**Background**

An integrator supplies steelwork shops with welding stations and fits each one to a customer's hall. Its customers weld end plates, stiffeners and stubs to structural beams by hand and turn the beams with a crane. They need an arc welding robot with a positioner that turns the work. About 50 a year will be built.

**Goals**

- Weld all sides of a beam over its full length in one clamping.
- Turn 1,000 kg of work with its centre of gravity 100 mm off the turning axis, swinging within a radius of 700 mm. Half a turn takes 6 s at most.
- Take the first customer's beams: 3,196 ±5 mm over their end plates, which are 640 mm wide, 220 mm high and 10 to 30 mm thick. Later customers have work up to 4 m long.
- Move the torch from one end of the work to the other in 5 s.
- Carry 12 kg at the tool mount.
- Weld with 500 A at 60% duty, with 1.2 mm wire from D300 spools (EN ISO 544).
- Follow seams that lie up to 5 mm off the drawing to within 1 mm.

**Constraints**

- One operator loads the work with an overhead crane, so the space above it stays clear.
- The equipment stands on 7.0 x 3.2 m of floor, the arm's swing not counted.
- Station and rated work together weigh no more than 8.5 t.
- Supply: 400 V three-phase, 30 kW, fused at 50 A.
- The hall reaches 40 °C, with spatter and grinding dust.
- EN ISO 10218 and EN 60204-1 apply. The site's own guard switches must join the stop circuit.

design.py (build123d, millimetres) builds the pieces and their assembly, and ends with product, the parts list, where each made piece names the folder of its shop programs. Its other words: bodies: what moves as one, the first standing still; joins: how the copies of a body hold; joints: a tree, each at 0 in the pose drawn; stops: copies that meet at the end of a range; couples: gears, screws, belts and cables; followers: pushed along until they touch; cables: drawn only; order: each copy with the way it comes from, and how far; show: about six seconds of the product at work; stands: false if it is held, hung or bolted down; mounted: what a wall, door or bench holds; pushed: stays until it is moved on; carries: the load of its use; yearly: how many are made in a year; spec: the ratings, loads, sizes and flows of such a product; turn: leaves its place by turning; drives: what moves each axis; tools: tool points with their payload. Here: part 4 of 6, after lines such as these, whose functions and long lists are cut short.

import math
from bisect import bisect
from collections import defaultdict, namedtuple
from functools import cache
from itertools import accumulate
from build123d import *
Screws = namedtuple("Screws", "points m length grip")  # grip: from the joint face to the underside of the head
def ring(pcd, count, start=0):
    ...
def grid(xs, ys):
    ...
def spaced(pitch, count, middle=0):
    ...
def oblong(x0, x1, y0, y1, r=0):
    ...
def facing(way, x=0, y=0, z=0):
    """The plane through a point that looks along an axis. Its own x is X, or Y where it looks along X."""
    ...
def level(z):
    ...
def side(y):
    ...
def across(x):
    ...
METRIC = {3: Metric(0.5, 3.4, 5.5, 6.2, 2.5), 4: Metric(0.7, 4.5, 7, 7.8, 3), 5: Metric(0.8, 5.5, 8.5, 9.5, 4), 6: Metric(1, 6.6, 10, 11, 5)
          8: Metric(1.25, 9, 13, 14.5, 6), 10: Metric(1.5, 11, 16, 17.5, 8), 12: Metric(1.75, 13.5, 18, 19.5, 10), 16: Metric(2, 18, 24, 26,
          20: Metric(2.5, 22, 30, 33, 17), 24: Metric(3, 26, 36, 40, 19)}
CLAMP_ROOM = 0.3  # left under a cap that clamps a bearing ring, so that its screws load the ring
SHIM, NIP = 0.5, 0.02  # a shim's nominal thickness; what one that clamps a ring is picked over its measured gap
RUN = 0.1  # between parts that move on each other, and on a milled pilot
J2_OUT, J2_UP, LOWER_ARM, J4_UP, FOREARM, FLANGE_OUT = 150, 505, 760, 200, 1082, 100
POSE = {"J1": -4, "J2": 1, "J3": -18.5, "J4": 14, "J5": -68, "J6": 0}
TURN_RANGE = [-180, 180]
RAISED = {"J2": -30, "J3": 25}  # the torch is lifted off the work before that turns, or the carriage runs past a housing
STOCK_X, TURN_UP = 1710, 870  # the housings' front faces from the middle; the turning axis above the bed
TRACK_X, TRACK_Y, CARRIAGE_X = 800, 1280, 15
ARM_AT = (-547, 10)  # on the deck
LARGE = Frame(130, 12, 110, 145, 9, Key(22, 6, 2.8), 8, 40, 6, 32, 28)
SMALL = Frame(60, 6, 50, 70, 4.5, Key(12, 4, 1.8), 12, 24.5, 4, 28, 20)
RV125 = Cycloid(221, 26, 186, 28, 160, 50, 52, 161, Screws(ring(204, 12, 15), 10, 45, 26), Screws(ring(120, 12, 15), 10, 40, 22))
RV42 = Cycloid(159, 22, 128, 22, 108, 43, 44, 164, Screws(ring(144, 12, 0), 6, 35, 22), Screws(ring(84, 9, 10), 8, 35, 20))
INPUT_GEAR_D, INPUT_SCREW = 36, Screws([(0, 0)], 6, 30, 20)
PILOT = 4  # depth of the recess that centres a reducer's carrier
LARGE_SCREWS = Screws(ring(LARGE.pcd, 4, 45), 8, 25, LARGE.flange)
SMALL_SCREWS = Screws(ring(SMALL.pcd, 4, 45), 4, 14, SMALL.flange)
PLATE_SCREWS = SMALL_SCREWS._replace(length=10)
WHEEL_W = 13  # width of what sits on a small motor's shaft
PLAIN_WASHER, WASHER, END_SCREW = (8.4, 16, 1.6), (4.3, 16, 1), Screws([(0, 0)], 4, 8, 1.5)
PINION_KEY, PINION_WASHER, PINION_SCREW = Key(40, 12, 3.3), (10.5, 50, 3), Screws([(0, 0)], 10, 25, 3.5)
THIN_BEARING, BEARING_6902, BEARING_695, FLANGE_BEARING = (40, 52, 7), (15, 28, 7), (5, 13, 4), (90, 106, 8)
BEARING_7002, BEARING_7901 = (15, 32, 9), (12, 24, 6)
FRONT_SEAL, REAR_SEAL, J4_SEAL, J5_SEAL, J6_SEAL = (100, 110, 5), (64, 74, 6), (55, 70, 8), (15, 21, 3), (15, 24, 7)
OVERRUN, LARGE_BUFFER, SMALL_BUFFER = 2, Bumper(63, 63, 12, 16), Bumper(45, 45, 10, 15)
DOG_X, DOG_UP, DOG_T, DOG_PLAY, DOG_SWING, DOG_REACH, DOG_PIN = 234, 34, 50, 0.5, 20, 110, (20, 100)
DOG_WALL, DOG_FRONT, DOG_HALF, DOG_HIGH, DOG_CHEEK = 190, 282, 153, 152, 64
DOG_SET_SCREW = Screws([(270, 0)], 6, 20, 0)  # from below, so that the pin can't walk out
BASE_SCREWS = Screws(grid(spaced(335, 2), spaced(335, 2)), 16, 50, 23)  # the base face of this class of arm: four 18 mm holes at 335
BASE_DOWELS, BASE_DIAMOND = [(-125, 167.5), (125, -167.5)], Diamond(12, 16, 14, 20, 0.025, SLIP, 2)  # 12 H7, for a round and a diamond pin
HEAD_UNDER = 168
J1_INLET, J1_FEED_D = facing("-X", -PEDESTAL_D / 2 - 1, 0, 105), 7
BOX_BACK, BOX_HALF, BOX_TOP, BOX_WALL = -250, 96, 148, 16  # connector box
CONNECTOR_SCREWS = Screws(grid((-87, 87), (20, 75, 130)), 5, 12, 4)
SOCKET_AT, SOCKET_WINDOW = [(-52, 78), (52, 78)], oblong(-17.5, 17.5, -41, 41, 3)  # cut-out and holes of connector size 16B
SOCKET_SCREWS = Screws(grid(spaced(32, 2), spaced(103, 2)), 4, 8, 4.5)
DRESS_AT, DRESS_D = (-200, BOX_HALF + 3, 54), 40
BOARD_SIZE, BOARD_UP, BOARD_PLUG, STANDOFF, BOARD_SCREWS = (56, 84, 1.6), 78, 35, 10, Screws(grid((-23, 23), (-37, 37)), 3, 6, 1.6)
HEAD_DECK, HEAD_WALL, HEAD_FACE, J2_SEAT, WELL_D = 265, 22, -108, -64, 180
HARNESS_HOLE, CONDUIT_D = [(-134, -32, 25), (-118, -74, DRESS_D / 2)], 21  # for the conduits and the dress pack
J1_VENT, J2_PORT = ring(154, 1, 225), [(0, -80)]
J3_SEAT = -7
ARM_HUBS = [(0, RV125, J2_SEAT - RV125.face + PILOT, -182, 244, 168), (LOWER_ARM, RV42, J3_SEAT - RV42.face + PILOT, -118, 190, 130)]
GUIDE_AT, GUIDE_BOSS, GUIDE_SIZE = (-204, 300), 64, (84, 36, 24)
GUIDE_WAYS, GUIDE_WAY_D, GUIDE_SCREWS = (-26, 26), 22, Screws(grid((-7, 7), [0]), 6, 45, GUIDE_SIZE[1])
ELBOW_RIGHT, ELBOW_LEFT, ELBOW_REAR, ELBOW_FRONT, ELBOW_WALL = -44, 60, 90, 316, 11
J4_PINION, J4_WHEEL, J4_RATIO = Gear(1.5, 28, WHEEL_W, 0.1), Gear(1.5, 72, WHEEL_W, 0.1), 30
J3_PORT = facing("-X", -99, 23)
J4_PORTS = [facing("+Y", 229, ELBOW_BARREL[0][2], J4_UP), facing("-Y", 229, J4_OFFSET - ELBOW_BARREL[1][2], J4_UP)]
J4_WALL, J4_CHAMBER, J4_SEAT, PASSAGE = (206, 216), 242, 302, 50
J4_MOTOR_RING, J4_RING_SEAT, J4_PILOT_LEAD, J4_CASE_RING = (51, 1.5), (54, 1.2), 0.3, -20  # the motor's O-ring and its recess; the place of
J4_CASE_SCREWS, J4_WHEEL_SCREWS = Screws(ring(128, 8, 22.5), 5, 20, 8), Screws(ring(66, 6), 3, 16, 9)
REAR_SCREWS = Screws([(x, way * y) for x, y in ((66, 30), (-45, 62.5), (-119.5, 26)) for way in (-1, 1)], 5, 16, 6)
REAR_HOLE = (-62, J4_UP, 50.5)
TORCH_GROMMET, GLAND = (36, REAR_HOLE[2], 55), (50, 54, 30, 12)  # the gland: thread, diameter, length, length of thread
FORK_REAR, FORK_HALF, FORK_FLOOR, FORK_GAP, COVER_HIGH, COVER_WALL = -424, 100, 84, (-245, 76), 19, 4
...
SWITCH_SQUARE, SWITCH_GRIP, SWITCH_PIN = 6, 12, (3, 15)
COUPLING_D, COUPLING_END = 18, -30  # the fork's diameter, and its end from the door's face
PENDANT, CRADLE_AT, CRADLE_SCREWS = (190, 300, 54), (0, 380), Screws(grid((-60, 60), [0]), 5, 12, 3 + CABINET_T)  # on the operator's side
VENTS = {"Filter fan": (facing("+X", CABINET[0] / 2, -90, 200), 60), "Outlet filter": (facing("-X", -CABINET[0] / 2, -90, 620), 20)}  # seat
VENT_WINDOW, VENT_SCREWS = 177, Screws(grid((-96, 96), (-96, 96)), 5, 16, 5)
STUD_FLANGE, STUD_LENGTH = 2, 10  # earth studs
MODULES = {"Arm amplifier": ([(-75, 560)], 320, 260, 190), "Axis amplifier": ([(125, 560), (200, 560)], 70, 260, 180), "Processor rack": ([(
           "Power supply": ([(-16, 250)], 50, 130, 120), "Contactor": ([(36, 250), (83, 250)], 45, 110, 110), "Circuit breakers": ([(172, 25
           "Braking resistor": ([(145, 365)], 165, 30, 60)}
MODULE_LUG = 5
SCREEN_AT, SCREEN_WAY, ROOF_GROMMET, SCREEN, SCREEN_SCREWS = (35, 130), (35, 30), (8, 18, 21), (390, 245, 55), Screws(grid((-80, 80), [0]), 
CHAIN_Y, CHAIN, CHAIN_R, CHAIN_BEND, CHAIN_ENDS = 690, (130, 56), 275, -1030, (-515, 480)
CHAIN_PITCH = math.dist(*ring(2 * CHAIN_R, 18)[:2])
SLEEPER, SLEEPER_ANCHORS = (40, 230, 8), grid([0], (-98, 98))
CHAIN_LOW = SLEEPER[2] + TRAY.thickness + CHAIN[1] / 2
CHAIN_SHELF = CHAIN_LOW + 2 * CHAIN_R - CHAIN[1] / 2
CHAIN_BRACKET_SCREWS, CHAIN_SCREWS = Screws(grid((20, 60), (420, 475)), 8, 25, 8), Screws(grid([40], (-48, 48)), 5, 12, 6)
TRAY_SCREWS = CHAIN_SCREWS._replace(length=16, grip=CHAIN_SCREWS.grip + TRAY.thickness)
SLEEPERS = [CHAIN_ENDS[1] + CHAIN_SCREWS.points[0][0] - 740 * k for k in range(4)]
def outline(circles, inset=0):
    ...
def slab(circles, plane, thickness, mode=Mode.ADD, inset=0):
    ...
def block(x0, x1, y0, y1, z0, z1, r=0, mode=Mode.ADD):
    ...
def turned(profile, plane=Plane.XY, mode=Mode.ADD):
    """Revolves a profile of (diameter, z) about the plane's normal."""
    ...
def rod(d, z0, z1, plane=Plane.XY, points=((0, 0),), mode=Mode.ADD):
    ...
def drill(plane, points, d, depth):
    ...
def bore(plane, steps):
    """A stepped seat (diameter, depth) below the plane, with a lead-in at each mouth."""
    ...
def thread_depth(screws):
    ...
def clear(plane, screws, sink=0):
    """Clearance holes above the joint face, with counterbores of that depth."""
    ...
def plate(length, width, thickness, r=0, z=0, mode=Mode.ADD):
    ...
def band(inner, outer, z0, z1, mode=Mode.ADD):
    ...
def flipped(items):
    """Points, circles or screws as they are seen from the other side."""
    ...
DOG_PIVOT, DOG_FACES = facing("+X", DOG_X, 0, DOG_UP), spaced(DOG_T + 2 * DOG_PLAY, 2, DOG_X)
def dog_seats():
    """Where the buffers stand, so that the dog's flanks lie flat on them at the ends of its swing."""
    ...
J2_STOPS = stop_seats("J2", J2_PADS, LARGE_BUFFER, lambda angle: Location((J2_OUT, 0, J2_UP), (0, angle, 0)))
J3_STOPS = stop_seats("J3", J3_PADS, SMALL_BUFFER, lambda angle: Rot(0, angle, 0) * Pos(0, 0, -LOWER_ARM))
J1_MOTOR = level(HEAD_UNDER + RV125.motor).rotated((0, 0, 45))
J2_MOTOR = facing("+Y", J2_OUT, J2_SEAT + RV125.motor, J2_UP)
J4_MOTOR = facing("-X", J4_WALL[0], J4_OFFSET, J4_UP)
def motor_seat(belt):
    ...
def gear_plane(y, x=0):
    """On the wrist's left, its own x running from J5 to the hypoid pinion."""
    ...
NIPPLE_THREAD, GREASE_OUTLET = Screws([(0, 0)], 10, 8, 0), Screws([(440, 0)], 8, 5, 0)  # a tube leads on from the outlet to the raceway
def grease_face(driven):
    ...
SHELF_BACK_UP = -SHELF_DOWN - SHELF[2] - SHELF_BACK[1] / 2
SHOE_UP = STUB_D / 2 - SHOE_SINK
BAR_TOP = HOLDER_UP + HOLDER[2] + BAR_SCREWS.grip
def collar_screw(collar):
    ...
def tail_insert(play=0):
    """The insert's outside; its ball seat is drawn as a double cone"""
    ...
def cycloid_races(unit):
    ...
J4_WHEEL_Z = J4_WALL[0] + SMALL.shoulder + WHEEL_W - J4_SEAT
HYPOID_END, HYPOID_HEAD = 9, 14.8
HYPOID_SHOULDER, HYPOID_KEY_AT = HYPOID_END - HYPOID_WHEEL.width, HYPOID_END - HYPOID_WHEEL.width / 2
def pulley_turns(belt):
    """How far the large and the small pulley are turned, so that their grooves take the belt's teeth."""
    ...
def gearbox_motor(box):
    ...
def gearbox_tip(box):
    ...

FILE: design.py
NECK_WAY = Vector(math.sin(math.radians(NECK_BEND)), 0, math.cos(math.radians(NECK_BEND)))
TORCH_TIP = Plane(Vector(0, 0, NECK_LENGTH) + NECK_WAY * NECK_TIP, (0, 1, 0), NECK_WAY)


def make_torch_neck():
    with BuildPart() as neck:
        with BuildLine() as way:
            FilletPolyline((0, 0, -20), (0, 0, NECK_LENGTH), TORCH_TIP.offset(-60).origin, radius=NECK_RADIUS)
        with BuildSketch(level(-20)):
            Circle(NECK_D / 2)
            Circle(3, mode=Mode.SUBTRACT)
        sweep(path=way.wire())
        turned([(NECK_D - 1, 0), (30, 0), (30, 50), (34, 50), (34, 70), (NECK_D - 1, 78)])  # union nut
    return neck.part


def make_gas_nozzle():
    """With the contact tip inside it."""
    with BuildPart() as nozzle:
        turned([(1.4, -60), (NECK_D, -60), (NECK_D, -70), (24, -70), (24, -20), (18, 0), (15, 0), (18, -30), (7, -30), (7, -8), (4, 0), (1.4, 0)])
    return nozzle.part


CAMERA_PLUG = (-38, -38, 28)


def make_seam_camera():
    """Its seat is z = 0; it looks along +x."""
    long, high, wide = CAMERA_SIZE
    with BuildPart() as camera:
        block(-26, long - 26, -wide / 2, wide / 2, 0, high)
        chamfer(camera.edges(), 4)
        slab(oblong(-44, 44, 12, high - 12, 4), across(long - 26), -2, Mode.SUBTRACT)  # spatter window
        rod(16, 0, 13, facing("+X", *CAMERA_PLUG))
        drill(facing("-Z"), CAMERA_SCREWS.points, 5, thread_depth(CAMERA_SCREWS))
    return camera.part


FEEDER_MOTOR_AT, FEEDER_MOTOR_SCREWS = (-10, FEEDER_BOX[3], J4_UP - 8), Screws(ring(60, 2), 5, 50, 42)


def make_wire_feeder():
    x0, x1, y0, y1, high = FEEDER_BOX
    with BuildPart() as feeder:
        block(x0, x1, y0, y1, FEEDER_SHELF, FEEDER_SHELF + high, 16)
        fillet(feeder.faces().sort_by(Axis.Z)[-1].edges(), 12)
        block(x0 - 22, x1 + 22, y0 + 2, 56, FEEDER_SHELF, FEEDER_SHELF + FEEDER_SCREWS.grip, 5)
        clear(level(FEEDER_SHELF), FEEDER_SCREWS)
        drill(facing("+Y", *FEEDER_MOTOR_AT), FEEDER_MOTOR_SCREWS.points, 5, thread_depth(FEEDER_MOTOR_SCREWS))
        drill(level(FEEDER_SHELF + high), FEEDER_KNOBS, 8, 20)
        rod(40, x1, x1 + 14, across(0), [(0, J4_UP)])  # torch connector
        rod(LINER_FITTING[1], x0 - LINER_SOCKET, x0, across(0), [(0, J4_UP)])  # wire inlet, with its collet nut
        rod(LINER_D, x0 - LINER_SOCKET, x0, across(0), [(0, J4_UP)], Mode.SUBTRACT)
    return feeder.part


def make_liner_fitting():
    """The bracket's top is z = 0; the wire enters from below by a bell mouth."""
    m, d, high, thread = LINER_FITTING
    with BuildPart() as fitting:
        turned([(0, -thread), (m, -thread), (m, 12), (d, 12), (d, high - 3), (d - 6, high), (0, high)])
        slab(ring(d + 3, 6), level(0), 6)
        bore(level(high), [(LINER_D, LINER_SOCKET), (WIRE_WAY, high + thread)])
        turned([(0, -thread), (m - 3, -thread), (6, 4 - thread), (WIRE_WAY, 10 - thread), (0, 10 - thread)], mode=Mode.SUBTRACT)
    return fitting.part


def make_feeder_motor():
    with BuildPart() as motor:
        turned([(0, 0), (84, 0), (84, 40), (74, 48), (0, 48)])
        clear(level(0), FEEDER_MOTOR_SCREWS, 6)
    return motor.part


def make_feeder_knob():
    with BuildPart() as knob:
        turned([(0, -15), (8, -15), (8, 0), (12, 0), (12, 8), (26, 10), (26, 34), (10, 38), (10, 50), (0, 50)])
    return knob.part


SPOOL_END = SPOOL_COLLAR + SPOOL_W + SPOOL_NUT_T


def make_spool_spindle():
    """With the knob that sets the brake."""
    with BuildPart() as spindle:
        turned([(0, 0), (42, 0), (42, 20), (20, 20), (20, SPOOL_END), (36, SPOOL_END), (36, SPOOL_END + 6), (0, SPOOL_END + 6)])
        drill(facing("-Z"), SPINDLE_SCREWS.points, 8, thread_depth(SPINDLE_SCREWS))
    return spindle.part


def make_spool_hub():
    with BuildPart() as hub:
        turned([(43, 2), (104, 2), (104, SPOOL_COLLAR), (SPOOL_SEAT, SPOOL_COLLAR), (SPOOL_SEAT, SPOOL_END), (20 + RUN, SPOOL_END), (20 + RUN, 20), (43, 20)])
        rod(10, SPOOL_COLLAR, SPOOL_COLLAR + 15, points=SPOOL_PIN)
    return hub.part


def make_spool_nut():
    with BuildPart() as nut:
        band(SPOOL_SEAT, 76, 0, SPOOL_NUT_T)
        drill(level(SPOOL_NUT_T), ring(88, 6), 24, 12)
    return nut.part


def make_wire_spool():
    with BuildPart() as spool:
        band(SPOOL_BORE, SPOOL_D, 0, SPOOL_W)
        band(180, SPOOL_D, 5, SPOOL_W - 5, Mode.SUBTRACT)
        drill(level(SPOOL_W), ring(124, 6), 42, SPOOL_W)
        drill(level(SPOOL_W), SPOOL_PIN, 11, SPOOL_W)
    return spool.part


def make_wire_coil():
    with BuildPart() as coil:
        band(180, WIRE_D, 5, SPOOL_W - 5)
    return coil.part


WELDER_SOCKETS = [(-85, 80), (0, 80), (85, 80), (-70, 340), (70, 340)]
WELDER_BEZEL, WELDER_LID, WELDER_SEAM = 18, 34, 2  # the end frames and the lid meet the side panels in seams


def make_power_source():
    long, deep, high = WELDER
    with BuildPart() as source:
        plate(long, deep, high - 4, z=4)
        fillet(source.edges().filter_by(Axis.X).group_by(Axis.Z)[-1], 10)
        for y in (-90, 90):
            block(-long / 2 - 28, long / 2 + 28, y - 20, y + 20, 0, 4, 5)
        clear(level(0), WELDER_SCREWS)
        panel, lid = long / 2 - WELDER_BEZEL, high - WELDER_LID
        for wall in (facing("-Y", 0, -deep / 2), facing("+Y", 0, deep / 2).rotated((0, 180, 0))):
            with Locations(wall):
                with Locations(grid((-panel, panel), [high / 2])):
                    Box(WELDER_SEAM, high, 2 * WELDER_SEAM, mode=Mode.SUBTRACT)
                with Locations((0, lid)):
                    Box(2 * panel, WELDER_SEAM, 2 * WELDER_SEAM, mode=Mode.SUBTRACT)
            rod(9, 0, 2.5, wall, grid(spaced(panel - 14, 3), (18, lid - 14)))  # the panel's screws
        for way in (-1, 1):
            with Locations(facing("-Y", -43, way * deep / 2, 178)):
                with GridLocations(30, 14.5, 4, 20):
                    Box(25, 9, 16, mode=Mode.SUBTRACT)  # louvres
            with Locations(facing("-Y", way * 150, 0, high)):
                Box(130, 56, 24)  # handle
                with Locations((0, 8)):
                    Box(100, 16, 24, mode=Mode.SUBTRACT)
        slab(oblong(-105, 105, 170, 300, 8), across(long / 2), -4, Mode.SUBTRACT)  # control panel
        rod(34, 0, 18, across(long / 2), WELDER_SOCKETS)
    return source.part


def make_module(name):
    """A unit for the cabinet's mounting panel, with two lugs, cooling fins and a row of plugs underneath."""
    _, wide, high, deep = MODULES[name]
    with BuildPart() as unit:
        plate(wide, high, deep, 3)
        plate(wide - 10, high + 40, MODULE_LUG, 3)
        drill(level(MODULE_LUG), grid([0], (-high / 2 - 10, high / 2 + 10)), METRIC[5].hole, MODULE_LUG)
        with Locations((0, high / 4, deep)):
            with GridLocations(10, 0, int(wide // 10) - 2, 1):
                Box(4, high / 3, 6, mode=Mode.SUBTRACT)
        for x0, x1 in ((4 - wide / 2, -6), (6, wide / 2 - 4)):
            block(x0, x1, -high / 2 - 12, -high / 2, deep - 30, deep - 6)
    return unit.part


def make_vent(name):
    """A louvred frame on z = 0; the filter mat, and the fan if it has one, lie in the box behind."""
    deep = VENTS[name][1]
    with BuildPart() as vent:
        plate(VENT_WINDOW + 33, VENT_WINDOW + 33, VENT_SCREWS.grip, 6)
        plate(VENT_WINDOW - 1, VENT_WINDOW - 1, deep, 6, -deep)
        drill(level(0), [(0, 0)], VENT_WINDOW - 11, deep)
        with GridLocations(0, 14, 1, 11):
            Box(VENT_WINDOW - 20, 8, 2 * VENT_SCREWS.grip, mode=Mode.SUBTRACT)
        clear(level(0), VENT_SCREWS)
    return vent.part


MUSHROOM = [(0, 0), (30, 0), (30, 18), (40, 18), (40, 28), (30, 34), (0, 35)]


def make_stop_button():
    """The door's face is z = 0."""
    with BuildPart() as button:
        turned([(0, -45), (20, -45), (20, -14), (22, -14), (22, 0), (64, 0), (64, 5), (0, 5)])
        turned(MUSHROOM)
    return button.part


def handle_stem(play=0):
    d = COUPLING_D + 2 * play
    return [(0, COUPLING_END - play), (d, COUPLING_END - play), (d, 1 - play), (d + 4, 1 - play), (d + 4, 3 + play), (d, 3 + play), (d, 6), (0, 6)]


def make_handle_plate():
    """The door's face is z = 0; a funnel leads the shaft in as the door shuts."""
    end, slot = COUPLING_END - 12, SWITCH_PIN[0] / 2 + 1
    with BuildPart() as rose:
        turned([(20, end), (22, end), (22, 0), (64, 0), (64, ROTARY_SCREWS.grip), (11, ROTARY_SCREWS.grip), (11, COUPLING_END - 3)])
        turned(handle_stem(RUN), mode=Mode.SUBTRACT)
        block(-COUPLING_D / 2, COUPLING_D / 2, -slot, slot, end, COUPLING_END, mode=Mode.SUBTRACT)
        clear(level(0), ROTARY_SCREWS)
    return rose.part


def make_main_switch_handle():
    """At OFF, grip and fork lie level, so that the fork slides off the shaft as the door swings."""
    half = SWITCH_SQUARE / 2 + RUN / 2
    jaw = [(half + 1.5, COUPLING_END), (half, COUPLING_END + 2), (half, COUPLING_END + SWITCH_GRIP + 4)]
    with BuildPart() as handle:
        turned(handle_stem())
        rod(30, ROTARY_SCREWS.grip + RUN, 18)
        plate(56, 12, 21, 4, 9)
        slab(jaw + [(-y, z) for y, z in reversed(jaw)], across(-COUPLING_D), 2 * COUPLING_D, Mode.SUBTRACT)
    return handle.part


SWITCH_FRONT = -CABINET_T - GASKET[2] - CABINET[1] / 2 - ISOLATOR_Y + ISOLATOR[1] / 2  # from the door's face


def switch_rotor(play=0):
    return [(0, -30 - play), (20 + 2 * play, -30 - play), (20 + 2 * play, play - 10), (14 + 2 * play, play - 10), (14 + 2 * play, 0), (0, 0)]


def make_switch_shaft():
    """In the handle's coordinates, with the switch's rotor."""
    d, length = SWITCH_PIN
    with BuildPart() as shaft:
        plate(SWITCH_SQUARE, SWITCH_SQUARE, COUPLING_END + SWITCH_GRIP - SWITCH_FRONT, z=SWITCH_FRONT)
        chamfer(shaft.faces().sort_by(Axis.Z)[-1].edges(), 1)
        turned(switch_rotor(), level(SWITCH_FRONT))
        rod(d, -length / 2, length / 2, across(0), [(0, COUPLING_END + 4)])
    return shaft.part


def make_main_switch():
    """Its bracket stands on z = 0."""
    (wide, deep, high), up, t = ISOLATOR, MAIN_SWITCH_AT[1] - CABINET_T, ISOLATOR_SCREWS.grip
    with BuildPart() as switch:
        plate(wide, deep, high, z=up - high / 2)
        block(-wide / 2, wide / 2, deep / 2, deep / 2 + t, 0, up + high / 2)
        block(-wide / 2, wide / 2, deep / 2, deep / 2 + 35, 0, t)
        turned(switch_rotor(RUN / 2), facing("-Y", 0, -deep / 2, up), Mode.SUBTRACT)
        clear(level(0), ISOLATOR_SCREWS)
    return switch.part


def make_pendant_cradle():
    """A pocket; its back lies on z = 0, with the screws above the pocket's rim."""
    wide, high, deep = PENDANT
    with BuildPart() as cradle:
        block(-wide / 2 - 4, wide / 2 + 4, -high / 2 - 3, 12, 0, 3)
        block(-wide / 2 - 4, wide / 2 + 4, -high / 2 - 3, -20, 0, deep + 11)
        block(-wide / 2 - 1, wide / 2 + 1, -high / 2, 0, 6, deep + 8, mode=Mode.SUBTRACT)
        clear(level(-CABINET_T), CRADLE_SCREWS)
    return cradle.part


def make_teach_pendant():
    wide, high, deep = PENDANT
    with BuildPart() as pendant:
        plate(*PENDANT, 16)
        block(20 - wide / 2, wide / 2 - 20, -10, high / 2 - 60, deep - 2, deep, 3, Mode.SUBTRACT)  # display
        turned(MUSHROOM, facing("+Z", wide / 2 - 35, high / 2 - 30, deep))
    return pendant.part


def make_panel_nut():
    with BuildPart() as nut:
        slab(ring(32, 8), level(0), 6)
        rod(22, 0, 6, mode=Mode.SUBTRACT)
    return nut.part


def make_stop_station():
    square, high = STATION
    with BuildPart() as station:
        plate(square, square, high, 6)
        plate(24, square + 32, STATION_SCREWS.grip, 6)
        turned(MUSHROOM, level(high))
        clear(level(0), STATION_SCREWS)
    return station.part


def make_screen():
    wide, high, up = SCREEN
    with BuildPart() as screen:
        loft([side(y) * outline(oblong(-wide / 2, wide / 2, up, up + high, 45), inset) for y, inset in ((0, 12), (-22, 40))])
        slab(oblong(-wide / 2, wide / 2, up, up + high, 6), side(18), 18)
        slab(oblong(12 - wide / 2, wide / 2 - 12, up + 16, up + high - 12), side(18), 2, Mode.SUBTRACT)
        block(-25, 25, -40, -18, 0, up + high / 2, 6)
        plate(200, 130, SCREEN_SCREWS.grip, 30)
        clear(level(0), SCREEN_SCREWS)
    return screen.part


def make_base_connector():
    """A lever-locked connector, plug and socket together; the panel's face is z = 0."""
    with BuildPart() as connector:
        plate(44, 113, SOCKET_SCREWS.grip, 4)
        slab(SOCKET_WINDOW, level(-18), 18, inset=0.5)
        plate(43, 93, 70, 6)
        plate(48, 24, 10, 2, 22)  # lever
        rod(28, 70, 86)
        clear(level(0), SOCKET_SCREWS)
    return connector.part

def make_conduit_gland():
    """The cover's outer face is z = 0; the far end grips the two conduits."""
    m, d, long, thread = GLAND
    with BuildPart() as gland:
        turned([(m - 6, -thread), (m, -thread), (m, 0), (d, 0), (d, long - 5), (d - 8, long), (0, long), (0, long - 15), (m - 6, long - 15)])
        drill(level(long), grid([0], spaced(CONDUIT_D + 1, 2)), CONDUIT_D, 15)
    return gland.part


def make_limit_switch():
    """It senses the saddle's underside; its lug lies on y = 0."""
    with BuildPart() as switch:
        block(-20, 20, 0, SWITCH_SCREWS.grip, 198, 245)
        block(-20, 20, 0, 60, 225, 245)
        block(-20, 20, 22, 62, 230, SADDLE_Z - 4, 4)
        clear(side(SWITCH_SCREWS.grip), SWITCH_SCREWS)
    return switch.part


def make_beam():
    """The work: an H-section with its web level, end plates, stiffeners and two stubs."""
    end, half = STOCK_X - FACE_BACK - FACE_T - STRIP[2], BEAM_FLANGE / 2
    inner = end - END_PLATE[1]
    with BuildPart() as beam:
        block(-inner, inner, -BEAM_HALF, BEAM_HALF, -5, 5)
        for way in (-1, 1):
            with Locations((0, way * (BEAM_HALF - BEAM_T / 2))):
                Box(2 * inner, BEAM_T, BEAM_FLANGE)
            with Locations((way * (end + inner) / 2, 0)):
                Box(END_PLATE[1], 2 * END_PLATE[0], BEAM_FLANGE)
            slab([(way * x, way * y) for x, y in ((inner, -300), (inner, 300), (inner - 130, BEAM_HALF), (inner - 130, -BEAM_HALF))], level(-6), 12)
        for x in (-1300, -270, 250):
            block(x - 6, x + 6, -BEAM_HALF + 1, BEAM_HALF - 1, -half, half)
        block(-284, -264, -BEAM_HALF - 150, -BEAM_HALF, -half, half)
        for x in (-40, 198):
            block(x - 6, x + 6, -BEAM_HALF - 60, -BEAM_HALF, -half + 4, half - 4)
        block(198, 305, -BEAM_HALF - 60, -BEAM_HALF, -6, 6)
        block(-250, 330, BEAM_HALF, 480, -5, 5)
        block(-250, 330, 480, 494, -half - 25, half + 25)
        for x in (-244, 250):
            slab([(BEAM_HALF, -half), (480, -half - 25), (480, half + 25), (BEAM_HALF, half)], across(x - 6), 12)  # the rear stub's ribs
        holes = grid((-1520, -1420, -1330), (-75, -35, 35, 75)) + grid((30, 160), spaced(33, 6)) + grid([270], (50, 85)) + [(1150, 75)]
        rod(18, BEAM_HALF - BEAM_T, BEAM_HALF, side(0), holes, Mode.SUBTRACT)
    return beam.part


# ---------------------------------------------------------------- Where each copy stands, what carries it, and when it goes in

places, bodies, joins, order, joints, couples, stops = defaultdict(list), defaultdict(list), [], [], [], [], []
motors, earths = {}, {}


def spot(place):
    return place.location if isinstance(place, Plane) else place


def figures(vector):
    return [round(v, 5) for v in vector]


class Bench:
    """Lays copies on one body, in one set of coordinates, and notes the way by which each goes in."""

    def __init__(self, body, frame=Location(), steps=order):
        self.body, self.frame, self.steps = body, frame, steps

    def at(self, place=Location(), body=None):
        return Bench(body or self.body, self.frame * spot(place), self.steps)

    def turned(self, angle, body=None):
        return self.at(Rot(0, 0, angle), body)

    def aside(self):
        """The same place, for a sub-assembly that is built before it goes in."""
        return Bench(self.body, self.frame, [])

    def within(self, other):
        return Bench(self.body, self.frame, other.steps)

    def point(self, *at):
        return figures((self.frame * Pos(*at or (0, 0, 0))).position)

    def way(self, way):
        return figures((self.frame * Pos(facing(way).z_dir if isinstance(way, str) else Vector(way))).position - self.frame.position)

    def lay(self, name, place=Location()):
        places[name].append(self.frame * spot(place))
        bodies[self.body].append(f"{name}-{len(places[name])}")
        return bodies[self.body][-1]

    def step(self, copies, way="+Z", travel=80, path=None):
        self.steps.append({"put": copies, **({"path": [self.way(move) for move in path]} if path else {"from": self.way(way), "travel": travel})})
        return copies

    def put(self, name, *where, **way_in):
        return self.step([self.lay(name, place) for place in where or [Location()]], **way_in)

    def weld(self, name, onto, *where, **way_in):
        """The copies are shared out evenly over those that they are welded to."""
        copies = self.put(name, *where, **way_in)
        count = max(len(copies), len(onto))
        joins.extend([copies[k * len(copies) // count], onto[k * len(onto) // count], "weld"] for k in range(count))
        return copies

    def bring(self, group, name, **way_in):
        order.append({"group": name, "steps": group.steps})
        self.step(["@" + name], **way_in)

    def screw(self, screws, face=Location(), head="Screw", reach=25, sideways=False, path=None):
        """sideways: each screw is first brought over its hole from outside the bolt circle."""
        seat, name = self.at(face), f"{head} M{screws.m}x{screws.length}"
        if sideways:
            for x, y in screws.points:
                seat.put(name, Pos(x, y, screws.grip), path=[(0, 0, screws.length + 5), (2 * x, 2 * y, 0)])
        else:
            seat.put(name, *[Pos(x, y, screws.grip) for x, y in screws.points], travel=screws.length + reach, path=path)

    def hinge(self, on, name=None, **words):
        joints.append({"name": name or self.body, "type": "hinge", "on": on.body, "moves": self.body, "at": self.point(), "axis": self.way("+Z"), **words})
        return self


def gear_up(follower, driver, ratio, between, **words):
    couples.append({"follows": follower, "drive": driver, "ratio": round(ratio, 5), "between": between, **words})


def end_at(joint, ends, *pairs):
    stops.extend({"joint": joint, "at": at, "between": list(pair)} for at, pair in zip(ends, pairs))


def fit_bearing(name, shaft, housing, z=0, **way_in):
    return housing.step([shaft.lay(f"{name} inner ring", level(z)), housing.lay(f"{name} outer ring", level(z))], **way_in)


def fit_diamond_pin(face, name, into, datum, at):
    """Its lands stand square to the line from its datum, a round pin or a pilot."""
    angle = math.degrees(math.atan2(at[1] - datum[1], at[0] - datum[0]))
    joins.append([*face.put(name, Location((*at, 0), (0, 0, angle))), into, "press"])


def fit_buffers(link, name, buffer, seats, out):
    """Each is screwed home by hand; out: the move by which it comes to its seat."""
    return [link.put(name, seat, path=[seat.z_dir * (buffer.stud + 2), out])[0] for seat in seats]


def fit_earth(name, face, onto, **way_in):
    face.weld("Earth stud", onto, **way_in)
    earths[name] = face.at(level(STUD_FLANGE))
    earths[name].put("Earth lug", **way_in)
    earths[name].put("Earth nut", level(EARTH_LUG.thickness), **way_in)


def fit_motor(seat, axis, size, turn=0, **way_in):
    rotor = seat.turned(turn, f"{axis} rotor").hinge(seat)
    parts = [seat.lay(f"{size} motor stator"), rotor.lay(f"{size} motor rotor"), seat.lay(f"{size} motor brake"), seat.lay(f"{size} motor encoder")]
    if size in POSE:
        parts.append(seat.lay(f"{size} motor O-ring"))
    motors[axis] = (seat, size, seat.step(parts, **way_in)[:2])
    return rotor


def fit_wheel(shaft, name, z):
    """A gear or pulley on a keyed 12 mm end, with its washer and screw."""
    wheel, = shaft.put(name, level(z))
    shaft.put("End washer", level(z + WHEEL_W))
    shaft.screw(END_SCREW, level(z + WHEEL_W + WASHER[2] - END_SCREW.grip), "Button screw")
    return wheel


def fit_geared_drive(seat, axis, box):
    """Motor, gearbox and pinion of an external axis. A gap of the pinion looks along -y."""
    name, unit = axis.capitalize(), seat.aside()
    shaft, motor_place = unit.turned(-90, f"{axis} pinion").hinge(seat), gearbox_motor(box)
    _, output, coupling = unit.step([unit.lay(f"{name} gearbox case"), shaft.lay(f"{name} gearbox output"), unit.at(motor_place, f"{axis} rotor").lay(f"{name} gearbox input")])
    pinion, = shaft.put(f"{name} pinion", level(box.shoulder))
    shaft.put("Pinion washer", level(box.shoulder + box.pinion.width))
    shaft.screw(PINION_SCREW, level(gearbox_tip(box)), "Button screw")  # its low head passes behind the faceplate's hub
    seat.bring(unit, f"{axis} gearbox", way="-Z", travel=700)
    seat.screw(box.screws, facing("-Z"))
    fit_motor(seat.at(motor_place), axis, "External", way="-Z", travel=450)
    seat.at(motor_place).screw(LARGE_SCREWS, facing("-Z"))
    gear_up(f"{axis} rotor", f"{axis} pinion", box.ratio, [coupling, output], unit=True)
    return pinion


def fit_cycloid(case, carrier, axis, unit, name, plug, **motor_way):
    """Motor and cycloidal reducer on the two sides of one wall; plug: the way that the motor's plugs look."""
    seat = case.at(level(-unit.motor)).turned(plug)
    rotor = fit_motor(seat, axis, axis, **motor_way or {"way": "-Z", "travel": 200})
    seat.screw(LARGE_SCREWS, facing("-Z"), reach=150)
    parts = [rotor.lay(f"{name} input gear"), carrier.lay(f"{name} carrier"), case.lay(f"{name} case"), case.lay(f"{name} case O-ring"), carrier.lay(f"{name} face O-ring")]
    case.step(parts + [case.lay(f"{name} main bearing", level(z)) for z in cycloid_races(unit)], travel=150)
    rotor.screw(INPUT_SCREW, level(LARGE.tip))
    case.screw(unit.case_screws)
    return parts[:2]


BOTH_SIDES = (Rot(0, 0, 0), Rot(0, 0, 180))
floor = Bench("frame")
bed, track = floor.at(Pos(BED_X)), floor.at(Pos(TRACK_X, TRACK_Y))
headstock, tailstock = (floor.at(turn * Pos(-STOCK_X, 0, BED_TOP)) for turn in BOTH_SIDES)
carriage = floor.at(Pos(CARRIAGE_X, TRACK_Y), "carriage")
chain_bend = carriage.at(Pos(CHAIN_BEND, CHAIN_Y, CHAIN_LOW + CHAIN_R), "chain bend")
welder, cabinet = carriage.at(Pos(*WELDER_AT, DECK_TOP)), carriage.at(Pos(*CABINET_AT, DECK_TOP + SKID[1]))
door, cradle = cabinet.at(side(-CABINET[1] / 2 - GASKET[2]), "door"), cabinet.at(facing("+Y", CRADLE_AT[0], CABINET[1] / 2, CRADLE_AT[1])).turned(180)
base = carriage.at(Pos(*ARM_AT, DECK_TOP + RISER_HIGH)).turned(-90)
head = base.turned(POSE["J1"], "head")
lower_arm = head.at(Location((J2_OUT, 0, J2_UP), (0, POSE["J2"], 0)), "lower arm")
elbow = lower_arm.at(Location((0, 0, LOWER_ARM), (0, -POSE["J3"], 0)), "elbow")
forearm = elbow.at(Location((FOREARM, 0, J4_UP), (POSE["J4"], 0, 0)), "forearm")
wrist = forearm.at(Rot(0, -POSE["J5"], 0), "wrist")
hand = wrist.at(Location((FLANGE_OUT, 0, 0), (POSE["J6"], 0, 0)), "flange")
torch = hand.at(Pos(ADAPTER_END + SENSOR_LENGTH))
camera_clamp = torch.at(Rot(CAMERA_TURN, 0, 0))
AXLE, PICKUP_X = facing("+X", z=TURN_UP), -FRONT_T - HOLDER[1] / 2


def stop_station(stock):
    """On the operator's side of the housing's back."""
    return stock.at(facing("-X", -HOUSING_LENGTH, STATION_AT[0] * (1 if stock is headstock else -1), STATION_AT[1]))


def build_bed():
    low, under = BED_PAD[2], BED_TOP - BED_PLATE
    webs = spaced(2 * BED_SIDE_Y - BED_WEB, 2)
    pads = bed.put("Bed pad", *[Pos(x, y) * BOTH_SIDES[y > 0] for y in webs for x in BED_PADS])
    sides = bed.weld("Bed side", pads, *[facing("-Y", 0, y, low) for y in webs])
    bulkheads = bed.weld("Bulkhead", sides[:1], *[facing("+X", x, 0, low) for x in BULKHEADS], travel=300)
    joins.extend([web, sides[1], "weld"] for web in bulkheads)
    bed.weld("Bed rib", sides[::-1], *[Pos(x) * turn * spot(facing("+X", 0, BED_SIDE_Y, low)) for turn in BOTH_SIDES for x in BED_RIBS], travel=300)
    bed.weld("Slot channel", bulkheads * 3, *[Pos(0, y, under - SLOT_CHANNEL[1]) for y in SLOTS])
    for k, x in enumerate(BED_PLATES):
        bed.weld("Bed strip", bulkheads[2 * k:2 * k + 3] * 2, *[Pos(x, y, under) for y in spaced(SLOTS[2], 2)])
        bed.weld("Bed edge", sides, *[Pos(x, y, under) for y in spaced(BED_HALF + SLOTS[2] + SLOT_W / 2, 2)])


def fit_collar(shaft, name, collar, z):
    shaft.put(name, level(z), travel=500)
    shaft.at(level(z)).put(f"Set screw M{collar.m}x{collar.screw}", collar_screw(collar), path=[(0, collar.screw + 2, 0), (0, 0, 500)])


def fit_datum_pins(face, points, into):
    joins.extend([pin, *into, "press"] for pin in face.put("Datum pin", *[Pos(x, y, DATUM_PIN[2] - DATUM_PIN[1]) for x, y in points]))


def fit_tail_bearing(face, name, travel):
    unit = face.aside()
    turning = unit.at(body="table")
    _, insert = unit.step([unit.lay("Tail bearing"), turning.lay("Tail bearing insert")])
    joins.append([*turning.put("Tail bush", level(tail_insert()[0][1]), way="-Z"), insert, "press"])
    face.bring(unit, name, travel=travel)
    face.screw(TAIL_UNIT_SCREWS)


def build_tail_spindle(stock):
    """Gives the feed screw's place; z runs from the front plate's inner face toward the hatch."""
    inside = stock.at(facing("-X", -FRONT_T, 0, TURN_UP))
    rear = inside.at(level(PILLAR_SCREWS.grip))
    fit_tail_bearing(inside, "front tail bearing", 600)
    quill = stock.at(AXLE, "tail table").aside()
    spindle = quill.put("Tail spindle")
    quill.weld("Tail flange", spindle, level(FACE_BACK + FACE_RECESS[1]))
    stock.bring(quill, "tail spindle", way="+X", travel=400)
    fit_collar(inside.at(body=quill.body), "Spindle collar", TAIL_COLLAR, PILLAR[2] + TAIL_STROKE[0] - TAIL_COLLAR.width)
    inside.put("Tail pillar", *[Pos(*at) for at in PILLAR_SCREWS.points], travel=600)
    inside.put("Tail plate", level(PILLAR[2]), travel=400)
    inside.screw(PILLAR_SCREWS)
    fit_tail_bearing(rear, "rear tail bearing", 400)
    fit_collar(rear.at(body=quill.body), "Spindle collar", TAIL_COLLAR, TAIL_UNIT[1] + TAIL_STROKE[1])
    end = stock.at(facing("-X", TAIL_END, 0, TURN_UP), quill.body)
    feed = end.at(level(-SWIVEL_SEAT - TAIL_FLOAT), "feed")
    screw = feed.aside()
    swivel = end.within(screw)
    screw.put("Feed screw")
    rear.within(screw).put("Feed nut", level(PILLAR[2] - FEED_NUT[2]), way="-Z", travel=FEED_THREAD)
    swivel.put("Swivel cap", level(CLAMP_ROOM), way="-Z")
    joins.append([fit_bearing("Swivel bearing", swivel, swivel, -SWIVEL_SEAT, way="-Z")[1], *spindle, "glue"])
    screw.put("Feed washer", facing("-Z"), way="-Z")
    screw.screw(FEED_END_SCREW, facing("-Z"))
    feed.bring(screw, "feed screw", travel=300)
    end.screw(SWIVEL_SCREWS, level(CLAMP_ROOM), reach=300)
    rear.put("Tail pillar", *[Pos(*at) for at in YOKE_SCREWS.points], travel=400)
    rear.put("Feed yoke", level(PILLAR[2]), travel=240)
    rear.screw(YOKE_SCREWS)
    rear.screw(FEED_NUT_SCREWS, level(PILLAR[2]))
    pitch, stroke, unclamped = METRIC[FEED_M].pitch, [TAIL_STROKE[0], 0], {f"tail clamp {k + 1}": TOE_SLIDE for k in range(len(TOE_SCREWS.points))}
    joints.append({"name": "tail", "type": "slide", "on": "table", "moves": quill.body, "at": inside.point(), "axis": quill.way("+Z"), "range": stroke, "after": unclamped})
    end_at("tail", stroke, ("Spindle collar-1", "Tail plate-1"), ("Clamping strip-3", "Beam-1"))  # shorter work lets it run on to the second collar
    feed.hinge(floor, type="screw", pitch=pitch, range=[360 * way / pitch for way in (-TAIL_FLOAT, TAIL_FLOAT - TAIL_STROKE[0])], after=unclamped,
               holds_by=["Feed lock-1", "Feed screw-1"])
    return feed


def fit_handwheel(stock, feed):
    lock = stock.at(facing("-X", -HOUSING_LENGTH - HATCH_SCREWS.grip, 0, TURN_UP)).turned(180)
    lock.step([lock.lay("Feed lock"), lock.lay("Lock lever", LEVER_SEAT)])
    lock.screw(FEED_LOCK_SCREWS)
    feed.put("Handwheel key", level(FEED_KEY_AT), way="+X")
    feed.put("Handwheel", level(FEED_LENGTH))
    feed.put("Feed washer", level(FEED_LENGTH + HANDWHEEL_HUB))
    feed.screw(FEED_END_SCREW, level(FEED_LENGTH + HANDWHEEL_HUB))


def build_pickup(stock):
    pickup = stock.at(Pos(PICKUP_X, 0, TURN_UP)).aside()
    pickup.put("Pickup holder", level(HOLDER_UP))
    pickup.put("Pickup shoe", *[Pos(x, 0, SHOE_UP) for x in SHOE_X], travel=100)
    pickup.put("Pickup spring", *[Pos(x, 0, SHOE_UP + SHOE_LENGTH) for x in SHOE_X])
    pickup.put("Return bar", level(HOLDER_UP + HOLDER[2]))
    pickup.screw(BAR_SCREWS, level(HOLDER_UP + HOLDER[2]))
    bar = pickup.at(level(BAR_TOP))
    bar.put("Shunt lug", *[Location((x, y, 0), (0, 0, -90)) for x, y in SHUNT_SCREWS.points])
    bar.screw(SHUNT_SCREWS, head="Button screw")
    bar.put("Return lug", Rot(0, 0, 90))
    bar.screw(RETURN_SCREW)
    inside = stock.at(facing("-X", -FRONT_T, 0, TURN_UP + HOLDER_UP))
    inside.bring(pickup, "current pickup", path=[(0, 0, 150), (0, 30, 0), (0, 0, 500)])
    inside.put("Plain washer", *[Pos(x, y, HOLDER[1]) for x, y in flipped(HOLDER_SCREWS.points)], travel=500)
    inside.screw(flipped(HOLDER_SCREWS), reach=500)


def build_stock(stock, name, driven):
    shell, body = stock.aside(), "table" if driven else "tail table"
    foot = shell.put("Housing foot")
    front = shell.weld("Housing front" if driven else "Tail front", foot, AXLE)
    if driven:
        fit_earth("headstock", shell.at(Pos(-380, 300, FOOT_T)).turned(180), foot)
        seat_ring = shell.weld("Seat ring", front, AXLE, way="+X")
    sides = shell.weld("Housing side", (front + foot) * 2, *map(side, spaced(2 * (HOUSING_HALF - SIDE_INSET) - SIDE_T, 2)), way="-X")
    shell.weld("Housing back", sides + foot + front, way="-X", travel=600)
    shell.weld("Gusset", (front + foot) * 2, *[facing("-Y", 0, y, FOOT_T) for y in (-GUSSET_Y, GUSSET_Y)], way="+X")
    shell.weld("Toe rib", foot, Pos(GUSSET[1][0] - TOE[0] / 2, 0, FOOT_T), way="+X")
    joins.extend([tenon, *foot, "glue"] for tenon in shell.put("Tenon", *[Pos(*at) for at in TENONS], way="-Z"))
    stock.put("T-slot nut", *[Pos(x, y, -BED_PLATE) for x, y in FOOT_SCREWS.points], way="-X", travel=2000)
    stock.bring(shell, f"{name} housing")
    stock.screw(FOOT_SCREWS)
    stock.put("Grease nipple", facing("+Y", -FRONT_T / 2, HOUSING_HALF, TURN_UP), way="+Y")
    stock.at(AXLE).at(grease_face(driven)).put("Grease fitting", Pos(*GREASE_OUTLET.points[0]), path=None if driven else [(0, 0, 30), (-300, 0, 0), (0, 0, 600)])
    stock.put("Grommet", facing("+X", -HOUSING_LENGTH, *BACK_GROMMET), way="-X")

    seat, face = stock.at(AXLE.offset(SEAT_RING[2])), stock.at(AXLE.offset(FACE_BACK), body)
    if driven:
        fit_datum_pins(seat, SEAT_PINS, seat_ring)
        gear, _ = seat.step([seat.at(body=body).lay("Slewing inner ring"), seat.lay("Slewing outer ring")])
        seat.screw(SLEW_SCREWS)
    else:
        stock.screw(SPARE_SCREWS, AXLE)
        feed = build_tail_spindle(stock)
    table = face.aside()
    disc = table.put("Faceplate")
    table.weld("Faceplate hub", disc, level(FACE_T - HUB_T))
    table.weld("Clamping strip", disc, *[turn * Pos(STRIP_Y, 0, FACE_T) for turn in BOTH_SIDES])
    if driven:
        table.put("Return stub", facing("-Z", z=FACE_T - HUB_T), way="-Z")
        table.screw(STUB_SCREWS, facing("-Z", z=FACE_T - HUB_T))
    face.bring(table, f"{name} table", travel=250)
    face.screw(FACE_SCREWS, level(FACE_RECESS[1]))

    ledge = stock.at(Pos(FACE_BACK + FACE_T + STRIP[2], 0, TURN_UP), body).aside()
    back = ledge.put("Shelf back", facing("+X", z=SHELF_BACK_UP))
    top = ledge.weld("Shelf", back, *[Pos(SHELF[0] / 2, y, -SHELF_DOWN - SHELF[2]) for y in (-SHELF_Y, SHELF_Y)])
    ledge.weld("Shelf rib", back + top[:1] + back + top[1:], *[facing("-Y", SHELF_BACK[2], y, -SHELF_DOWN - SHELF[2]) for y in (-SHELF_RIB_Y, SHELF_RIB_Y)], way="-Z", travel=120)
    face.bring(ledge, f"{name} shelf")
    face.screw(SHELF_SCREWS, level(FACE_T), reach=SHELF[0])

    if driven:
        face.hinge(floor, "turn", range=TURN_RANGE, after=RAISED)
        slide = stock.at(facing("-X", -FRONT_T, 0, TURN_UP - PINION_DOWN))
        slide.put("Drive flange", travel=600)
        slide.screw(FLANGE_SCREWS)
        pinion = fit_geared_drive(stock.at(facing("+X", -FRONT_T - DRIVE_FLANGE[2], 0, TURN_UP - PINION_DOWN)), "turn", TURN_BOX)
        gear_up("turn pinion", "turn", SLEW_GEAR.teeth / TURN_PINION.teeth, [pinion, gear])
        build_pickup(stock)
    cover = stock.at(across(-HOUSING_LENGTH - HATCH_SCREWS.grip)).aside()
    sheet = cover.put("Service cover" if driven else "Tail cover")
    if not driven:
        cover.weld("Weld nut", sheet, *[Pos(x, TURN_UP + y, HATCH_SCREWS.grip) for x, y in FEED_LOCK_SCREWS.points])
    for at in HANDLES:
        cover.put("Bow handle", facing("-Z", *at), way="-Z")
        cover.screw(HANDLE_SCREWS, Pos(*at), "Button screw")
    stock.bring(cover, f"{name} cover", way="-X")
    stock.screw(flipped(HATCH_SCREWS), facing("-X", -HOUSING_LENGTH), "Button screw")
    if not driven:
        fit_handwheel(stock, feed)
    stop_station(stock).put("Stop station")
    stop_station(stock).screw(STATION_SCREWS)


RAIL_SEATS = ("Left rail seat", "Rail seat", "Right rail seat")


def build_track():
    frame = track.aside()
    girders = frame.put("Track girder", *[turn * Pos(0, -GIRDER_Y) for turn in BOTH_SIDES])
    ties = frame.weld("Track tie", girders * len(TIES), *[Pos(x, 0, GIRDER_UNDER + TIE[1] / 2) for x in TIES], travel=150)
    for turn, girder in zip(BOTH_SIDES, girders[::-1]):
        half = frame.at(turn)
        for name in RAIL_SEATS:
            half.weld(name, [girder], Pos(0, RAIL_Y, RAIL_Z))
        feet = half.weld("Outrigger", [girder], *[Pos(x, LEVEL_Y, GIRDER_UNDER) for x in TIES], way="-Z")
        ribs = half.weld("Outrigger rib", feet, *[facing("+X", x + u, GIRDER_Y + GIRDER[0] / 2, GIRDER_UNDER) for x in TIES for u in OUTRIGGER_RIBS], way="+Y", travel=120)
        joins.extend([rib, girder, "weld"] for rib in ribs)
        half.weld("End stop", [girder], *[facing("+X", x, GIRDER_Y) for x in (-TRACK_LENGTH / 2 - END_STOP_T, TRACK_LENGTH / 2)], travel=200)
        half.put("Lock nut", *[facing("-Z", x, LEVEL_Y, GIRDER_UNDER - OUTRIGGER[3]) for x in TIES], way="-Z")
        half.put("Levelling foot", *[Pos(x, LEVEL_Y) for x in TIES], way="-Z")
    fit_earth("track", frame.at(facing("+Z", TIES[3], 0, GIRDER_UNDER + TIE[1])), ties[3:4])
    track.bring(frame, "track frame")

    for name, x0, x1 in zip(RAIL_SEATS, SEAT_JOINTS, SEAT_JOINTS[1:]):  # for the master rail and the rack; the other rail is set from them
        fit_datum_pins(track.at(Pos(0, RAIL_Y, RAIL_Z)), [at for at in RAIL_PINS if x0 < at[0] < x1], [f"{name}-1"])
    for y in (RAIL_Y, -RAIL_Y):
        blocks = {carriage.lay("Rail block", Pos(x, y, RAIL_Z)): x + CARRIAGE_X - TRACK_X for x, v in BLOCKS if v == y}
        track.step([track.lay("Rail", Pos(0, y, RAIL_Z)), *blocks], travel=150)
        for k in (0, 1):
            track.screw(RAIL_SCREWS._replace(points=RAIL_SCREWS.points[k::2]), Pos(0, y, RAIL_Z))
            order[-1]["aside"] = {runner: [RAIL_PITCH - (x + k * RAIL_PITCH) % (2 * RAIL_PITCH), 0, 0] for runner, x in blocks.items()}
    rack, = track.put("Rack", Pos(0, RACK_Y, RAIL_Z))
    track.screw(RACK_SCREWS, Pos(0, RACK_Y, RAIL_Z))
    for way, end in (("+X", -1), ("-X", 1)):
        track.put("Buffer", *[facing(way, end * TRACK_LENGTH / 2, y, BUFFER_Z) for y in (-GIRDER_Y, GIRDER_Y)], way=way)
        switch = track.at(Pos(end * SWITCH_X, SWITCH_Y))
        switch.put("Limit switch", way="+Y")
        switch.screw(flipped(SWITCH_SCREWS), facing("+Y"))

    saddle = carriage.aside()
    under = saddle.put("Saddle", level(SADDLE_Z))
    saddle.weld("Deck bearer", under, *[Pos(x, 0, SADDLE_Z + SADDLE_T) for x in BEARERS])
    saddle.weld("Striker", under, *[turn * spot(facing("+X", STRIKER_X - STRIKER[2], y, BUFFER_Z)) for turn in BOTH_SIDES for y in (-GIRDER_Y, GIRDER_Y)])
    saddle.put("Rack brush", *[Pos(x, y, SADDLE_Z) for x, y in BRUSHES], way="-Z")
    saddle.screw(BRUSH_SCREWS, level(SADDLE_Z))
    carriage.bring(saddle, "saddle")
    carriage.screw(BLOCK_SCREWS, level(SADDLE_Z))
    joints.append({"name": "track", "type": "slide", "on": "frame", "moves": "carriage", "at": carriage.point(0, RAIL_Y, RAIL_Z + RAIL[1] / 2), "axis": [1, 0, 0], "range": TRACK_RANGE, "after": RAISED})
    end_at("track", TRACK_RANGE, ("Striker-4", "Buffer-1"), ("Striker-1", "Buffer-3"))
    slide = carriage.at(Pos(*DRIVE_AT, SADDLE_Z + SADDLE_T))
    slide.put("Drive plate")
    slide.screw(DRIVE_SCREWS)
    pinion = fit_geared_drive(slide.at(facing("-Z", z=DRIVE_PLATE[2])), "track", TRACK_BOX)
    gear_up("track pinion", "track", -360 / (math.pi * TRACK_PINION.module * TRACK_PINION.teeth), [pinion, rack])
    for turn in BOTH_SIDES:
        for x in COVER_STARTS:
            cover = track.at(turn * Pos(x))
            cover.put("Track cover", path=[(0, 0, 100), (0, -40, 0), (0, 0, 150)])
            cover.screw(TRACK_COVER_SCREWS, side(COVER_T - TRACK_HALF), "Button screw")
    fit_earth("deck", carriage.at(Pos(-170, 130, DECK_TOP)), carriage.put("Deck", level(DECK_TOP - DECK_T), travel=400))
    carriage.screw(DECK_SCREWS, level(DECK_TOP - DECK_T))

    chain = carriage.at(Pos(0, CHAIN_Y), "frame")
    chain.weld("Chain tray", chain.put("Tray sleeper", *map(Pos, SLEEPERS)))
    carriage.put("Chain bracket")
    carriage.screw(CHAIN_BRACKET_SCREWS, Pos(CHAIN_ENDS[0], 0, DECK_TOP))
    links = [chain.lay("Drag chain end", Pos(CHAIN_ENDS[1], 0, CHAIN_LOW)), chain_bend.lay("Drag chain loop"),
             chain.at(body="carriage").lay("Drag chain end", Pos(CHAIN_ENDS[0], 0, CHAIN_LOW + 2 * CHAIN_R))]
    chain.step(links, path=[(0, 0, 125), (0, 200, 0)])
    joints.append({"name": "chain bend", "type": "slide", "on": "frame", "moves": chain_bend.body, "at": chain_bend.point(CHAIN_PITCH, 0, -CHAIN_R), "axis": [1, 0, 0],
                   "range": [end / 2 for end in TRACK_RANGE], "lifts_off": True})
    couples.append({"follows": "chain bend", "drive": "track", "ratio": 0.5, "cable": True})
    chain.screw(TRAY_SCREWS, Pos(CHAIN_ENDS[1], 0, SLEEPER[2]), "Button screw")
    carriage.screw(CHAIN_SCREWS, Pos(CHAIN_ENDS[0], CHAIN_Y, CHAIN_SHELF), "Button screw")

def build_base_and_head():
    riser = carriage.at(Pos(*ARM_AT, DECK_TOP))
    post = riser.aside()
    tube = post.weld("Riser tube", post.put("Riser foot"), level(RISER_FOOT[2]))
    top, = base.within(post).weld("Riser top", tube, level(-RISER_TOP[1]))
    riser.bring(post, "riser")
    riser.screw(RISER_SCREWS)
    joins.append([*base.put("Base dowel", Pos(*BASE_DOWELS[0], -18)), top, "press"])
    fit_diamond_pin(base, "Base diamond pin", top, *BASE_DOWELS)

    foot, upright, under = base.aside(), head.aside(), facing("-Z", z=HEAD_UNDER)
    upright.put("Turning head")
    upright.put("Grease plug", Pos(*J1_VENT[0], J1_MOTOR.origin.Z))
    upright.at(J2_MOTOR).put("Grease plug", Pos(*J2_PORT[0]))
    fit_buffers(upright, "Large buffer", LARGE_BUFFER, J2_STOPS, (0, -120, 0))
    gears = fit_cycloid(upright.at(under), foot.at(under), "J1", RV125, "Large reducer", -135, path=[(0, 0, -48), (70, -20, -42), (220, -60, 0)])
    gear_up("J1 rotor", "J1", RV125.ratio, gears, unit=True)
    casting, = foot.put("Arm base")
    foot.at(J1_INLET).put("Grease nipple", travel=-BOX_BACK)
    joins.append([*foot.at(facing("+Y", *DRESS_AT)).put("Dress bush"), casting, "press"])
    buffers, pivot = fit_buffers(foot, "Large buffer", LARGE_BUFFER, dog_seats(), (120, 0, 0)), foot.at(DOG_PIVOT)
    swing = pivot.turned(-DOG_SWING, "stop dog").hinge(pivot, range=[0, 2 * DOG_SWING])
    dog, = swing.put("Stop dog", level(-DOG_T / 2), path=[(-60, 200, 0)])
    joins.append([*pivot.put("Dog pin", level(DOG_FRONT - DOG_X - DOG_PIN[1]), travel=120), casting, "press"])
    foot.put("Set screw M6x20", facing("-Z", *DOG_SET_SCREW.points[0], DOG_UP - DOG_PIN[0] / 2 - DOG_SET_SCREW.length), way="-Z")
    end_at("stop dog", [0, 2 * DOG_SWING], *[(dog, buffer) for buffer in buffers])
    foot.bring(upright, "head", travel=120)
    foot.screw(RV125.output_screws, under.offset(RV125.face))

    panel = foot.at(across(BOX_BACK)).aside()
    panel.put("Connector plate")
    panel.put("Standoff", *[Pos(x, y + BOARD_UP) for x, y in BOARD_SCREWS.points])
    panel.put("Battery board", Pos(0, BOARD_UP, STANDOFF))
    panel.screw(BOARD_SCREWS, Pos(0, BOARD_UP, STANDOFF))
    for at in SOCKET_AT:
        socket = panel.at(facing("-Z", *at, -CONNECTOR_SCREWS.grip))
        socket.put("Base connector")
        socket.screw(SOCKET_SCREWS)
    foot.bring(panel, "connector panel", way="-X")
    foot.screw(flipped(CONNECTOR_SCREWS), facing("-X", BOX_BACK))
    base.bring(foot, "base and head")
    base.screw(BASE_SCREWS)


def build_lower_arm_and_elbow():
    gears = fit_cycloid(head.at(facing("-Y", J2_OUT, J2_SEAT, J2_UP)), lower_arm.at(side(J2_SEAT)), "J2", RV125, "Large reducer", 180)
    gear_up("J2 rotor", "J2", -RV125.ratio, gears, unit=True)
    lower_arm.put("Lower arm", way="-Y")
    guide = lower_arm.at(facing("-Y", 0, *GUIDE_AT))
    guide.put("Harness guide")
    guide.screw(GUIDE_SCREWS)

    housing = elbow.aside()
    casting, = housing.put("Elbow housing")
    fit_buffers(housing, "Small buffer", SMALL_BUFFER, J3_STOPS, (0, -100, 0))
    for port in J4_PORTS:
        housing.at(port).put("Wrist plug")
    housing.at(J3_PORT).put("Grease plug")
    gears = fit_cycloid(housing.at(side(J3_SEAT)), lower_arm.at(facing("-Y", 0, J3_SEAT, LOWER_ARM)), "J3", RV42, "Small reducer", 180)
    gear_up("J3 rotor", "J3", -RV42.ratio, gears, unit=True)
    elbow.bring(housing, "elbow", way="+Y")
    for z, unit, inner, *_ in ARM_HUBS:
        hub = lower_arm.at(facing("-Y", 0, inner - PILOT, z))
        hub.screw(unit.output_screws)
        hub.put("Grease plug", level(unit.output_screws.grip))

    seat = elbow.at(facing("+X", J4_SEAT, 0, J4_UP))
    reducer = seat.aside()
    shaft = reducer.at(body="J4 input").hinge(elbow)
    gears = reducer.step([shaft.lay("J4 wave generator"), forearm.lay("J4 reducer output", across(J4_SEAT - FOREARM)), reducer.lay("J4 reducer case"),
                          reducer.lay("J4 reducer O-ring")])
    gear_up("J4 input", "J4", -J4_RATIO, gears[:2], unit=True)
    wheel, = shaft.put("J4 wheel", facing("-Z", z=J4_WHEEL_Z), way="-Z")
    shaft.screw(J4_WHEEL_SCREWS, facing("-Z", z=J4_WHEEL_Z))
    seat.bring(reducer, "J4 reducer", travel=150)
    seat.screw(J4_CASE_SCREWS)
    joins.append([*elbow.put("J4 seal", facing("+X", J4_WALL[0], 0, J4_UP), way="-X", travel=180), casting, "press"])
    drive = elbow.at(facing("+X", *J4_MOTOR.origin)).aside()
    pinion = fit_wheel(fit_motor(drive, "J4", "Wrist", 180 / J4_PINION.teeth), "J4 pinion", SMALL.shoulder)
    gear_up("J4 rotor", "J4 input", -J4_WHEEL.teeth / J4_PINION.teeth, [pinion, wheel])
    elbow.put("J4 motor O-ring", J4_MOTOR.offset(-J4_RING_SEAT[1] / 2), way="-X", travel=180)
    elbow.bring(drive, "J4 motor", way="-X", travel=180)
    elbow.screw(SMALL_SCREWS, J4_MOTOR)
    rear = elbow.at(facing("-X", ELBOW_REAR, 0, J4_UP))
    lid = rear.aside()
    lid.put("Elbow cover")
    lid.put("Torch grommet")
    lid.put("Conduit gland", Pos(REAR_HOLE[0], 0, REAR_SCREWS.grip))
    lid.put("Gland nut", facing("-Z", REAR_HOLE[0]).rotated((0, 0, 30)), way="-Z")
    rear.bring(lid, "elbow cover")
    rear.screw(REAR_SCREWS)


def prong(belt, out):
    """The plane on J5 that lies so far out on a belt's side of the fork."""
    return facing("+Y", y=out) if belt is J6_BELT else side(-out)


def belt_turns(belt):
    """The angles of the belt's centre line, its large and its small pulley."""
    motor = prong(belt, 0).to_local_coords(motor_seat(belt).origin)
    line = math.degrees(math.atan2(motor.Y, motor.X))
    return line, *(line + turn for turn in pulley_turns(belt))


def fit_belt_drive(fork, shaft, axis, belt):
    line, _, turn = belt_turns(belt)
    large = fit_wheel(shaft, f"{axis} large pulley", FORK_FLOOR + SMALL.shoulder)
    seat = fork.at(motor_seat(belt))
    drive = seat.aside()
    rotor = fit_motor(drive, axis, "Wrist", turn)
    drive.put("Motor plate")
    drive.screw(PLATE_SCREWS, facing("-Z"))
    small = fit_wheel(rotor, f"{axis} small pulley", SMALL.shoulder)
    seat.bring(drive, f"{axis} motor", travel=150)
    seat.screw(TENSION_SCREWS)
    loop = fork.at(prong(belt, FORK_FLOOR + SMALL.shoulder + 2.5)).turned(line).lay(f"{axis} belt")
    fork.steps.append({"put": [loop], "in_place": "wound"})  # it is laid over the pulleys and tensioned by the motor plate
    couples.append({"follows": rotor.body, "drive": shaft.body, "between": [small, large], "belt": loop})
    cover = fork.at(prong(belt, FORK_HALF))
    cover.put(f"{axis} belt cover")
    cover.screw(flipped(COVER_SCREWS) if belt is J6_BELT else COVER_SCREWS)


def build_wrist():
    gearcase = wrist.aside()
    body, = gearcase.put("Wrist body")
    joins.append([*gearcase.put("Rear seal", across(WRIST_FRONT - WRIST_SEAT[3][1]), way="+X"), body, "press"])
    for port in J6_PORTS:
        gearcase.at(port).put("Wrist plug")
    mesh = 180 - (180 + (belt_turns(J6_BELT)[1] + POSE["J5"] - HYPOID_TURN) * CROSS_GEAR.teeth) / HYPOID_WHEEL.teeth
    seat = gearcase.at(gear_plane(GEAR_FLOOR, HYPOID_X))
    seat.put("Pinion shim", level(-HYPOID_SEAT[0][1]))
    cartridge = seat.aside()
    shaft = cartridge.turned(mesh, "hypoid pinion").hinge(wrist)
    pinion, = shaft.put("Hypoid pinion")
    joins.append([fit_bearing("Bearing 7002", shaft, cartridge, -SHIM - BEARING_7002[2], way="-Z")[0], pinion, "press"])
    shaft.put("Hypoid key", level(HYPOID_KEY_AT), way="+X")
    wheel, = shaft.put("Hypoid wheel", level(HYPOID_SHOULDER))
    shaft.put("Wheel shim", level(HYPOID_END))
    joins.extend([ring_, pinion, "press"] for ring_ in (wheel, fit_bearing("Bearing 7901", shaft, cartridge, HYPOID_END + SHIM)[0]))
    seat.bring(cartridge, "hypoid pinion")
    seat.put("Preload shim", level(HYPOID_END + SHIM + BEARING_7901[2]))

    spindle, back = hand.at(across(0)).aside(), FLANGE_BACK
    flange, = spindle.put("Tool flange")
    inner, outer = fit_bearing("Flange bearing", spindle, spindle.at(body="wrist"), back, way="-Z")
    joins.extend([[inner, flange, "press"], [outer, body, "glue"]])
    spindle.put("Ring gear shim", level(back - SHIM), way="-Z")
    crown, = spindle.put("Hypoid ring gear", level(back - SHIM), way="-Z")
    spindle.screw(RING_GEAR_SCREWS, level(back))
    gearcase.bring(spindle, "flange", way="+X", travel=100)
    gear_up("hypoid pinion", "J6", HYPOID_RATIO, [pinion, crown], unit=True)
    front = gearcase.at(across(FLANGE_OUT + back + FLANGE_BEARING[2]))
    retainer, = front.put("Bearing retainer")
    gearcase.screw(RETAINER_SCREWS, across(WRIST_FRONT))
    joins.append([*front.put("Front seal", facing("-Z", z=RETAINER[-1][1] + FRONT_SEAL[2])), retainer, "press"])  # its lip toward the gears

    lid = gearcase.at(gear_plane(WRIST_LEFT))
    joins.append([*lid.put("Small dowel", Pos(*GEAR_COVER_DOWELS[0], -5)), body, "press"])
    fit_diamond_pin(lid, "Small diamond pin", body, *GEAR_COVER_DOWELS)
    lid.put("Gear gasket")
    cover, = lid.put("Gear cover", level(GEAR_GASKET))
    lid.screw(GEAR_COVER_SCREWS, level(GEAR_GASKET))
    joins.append([fit_bearing("Thin bearing", lid.at(body="forearm"), lid, J6_HOLDER_Y - WRIST_LEFT)[1], cover, "press"])
    return gearcase, wheel
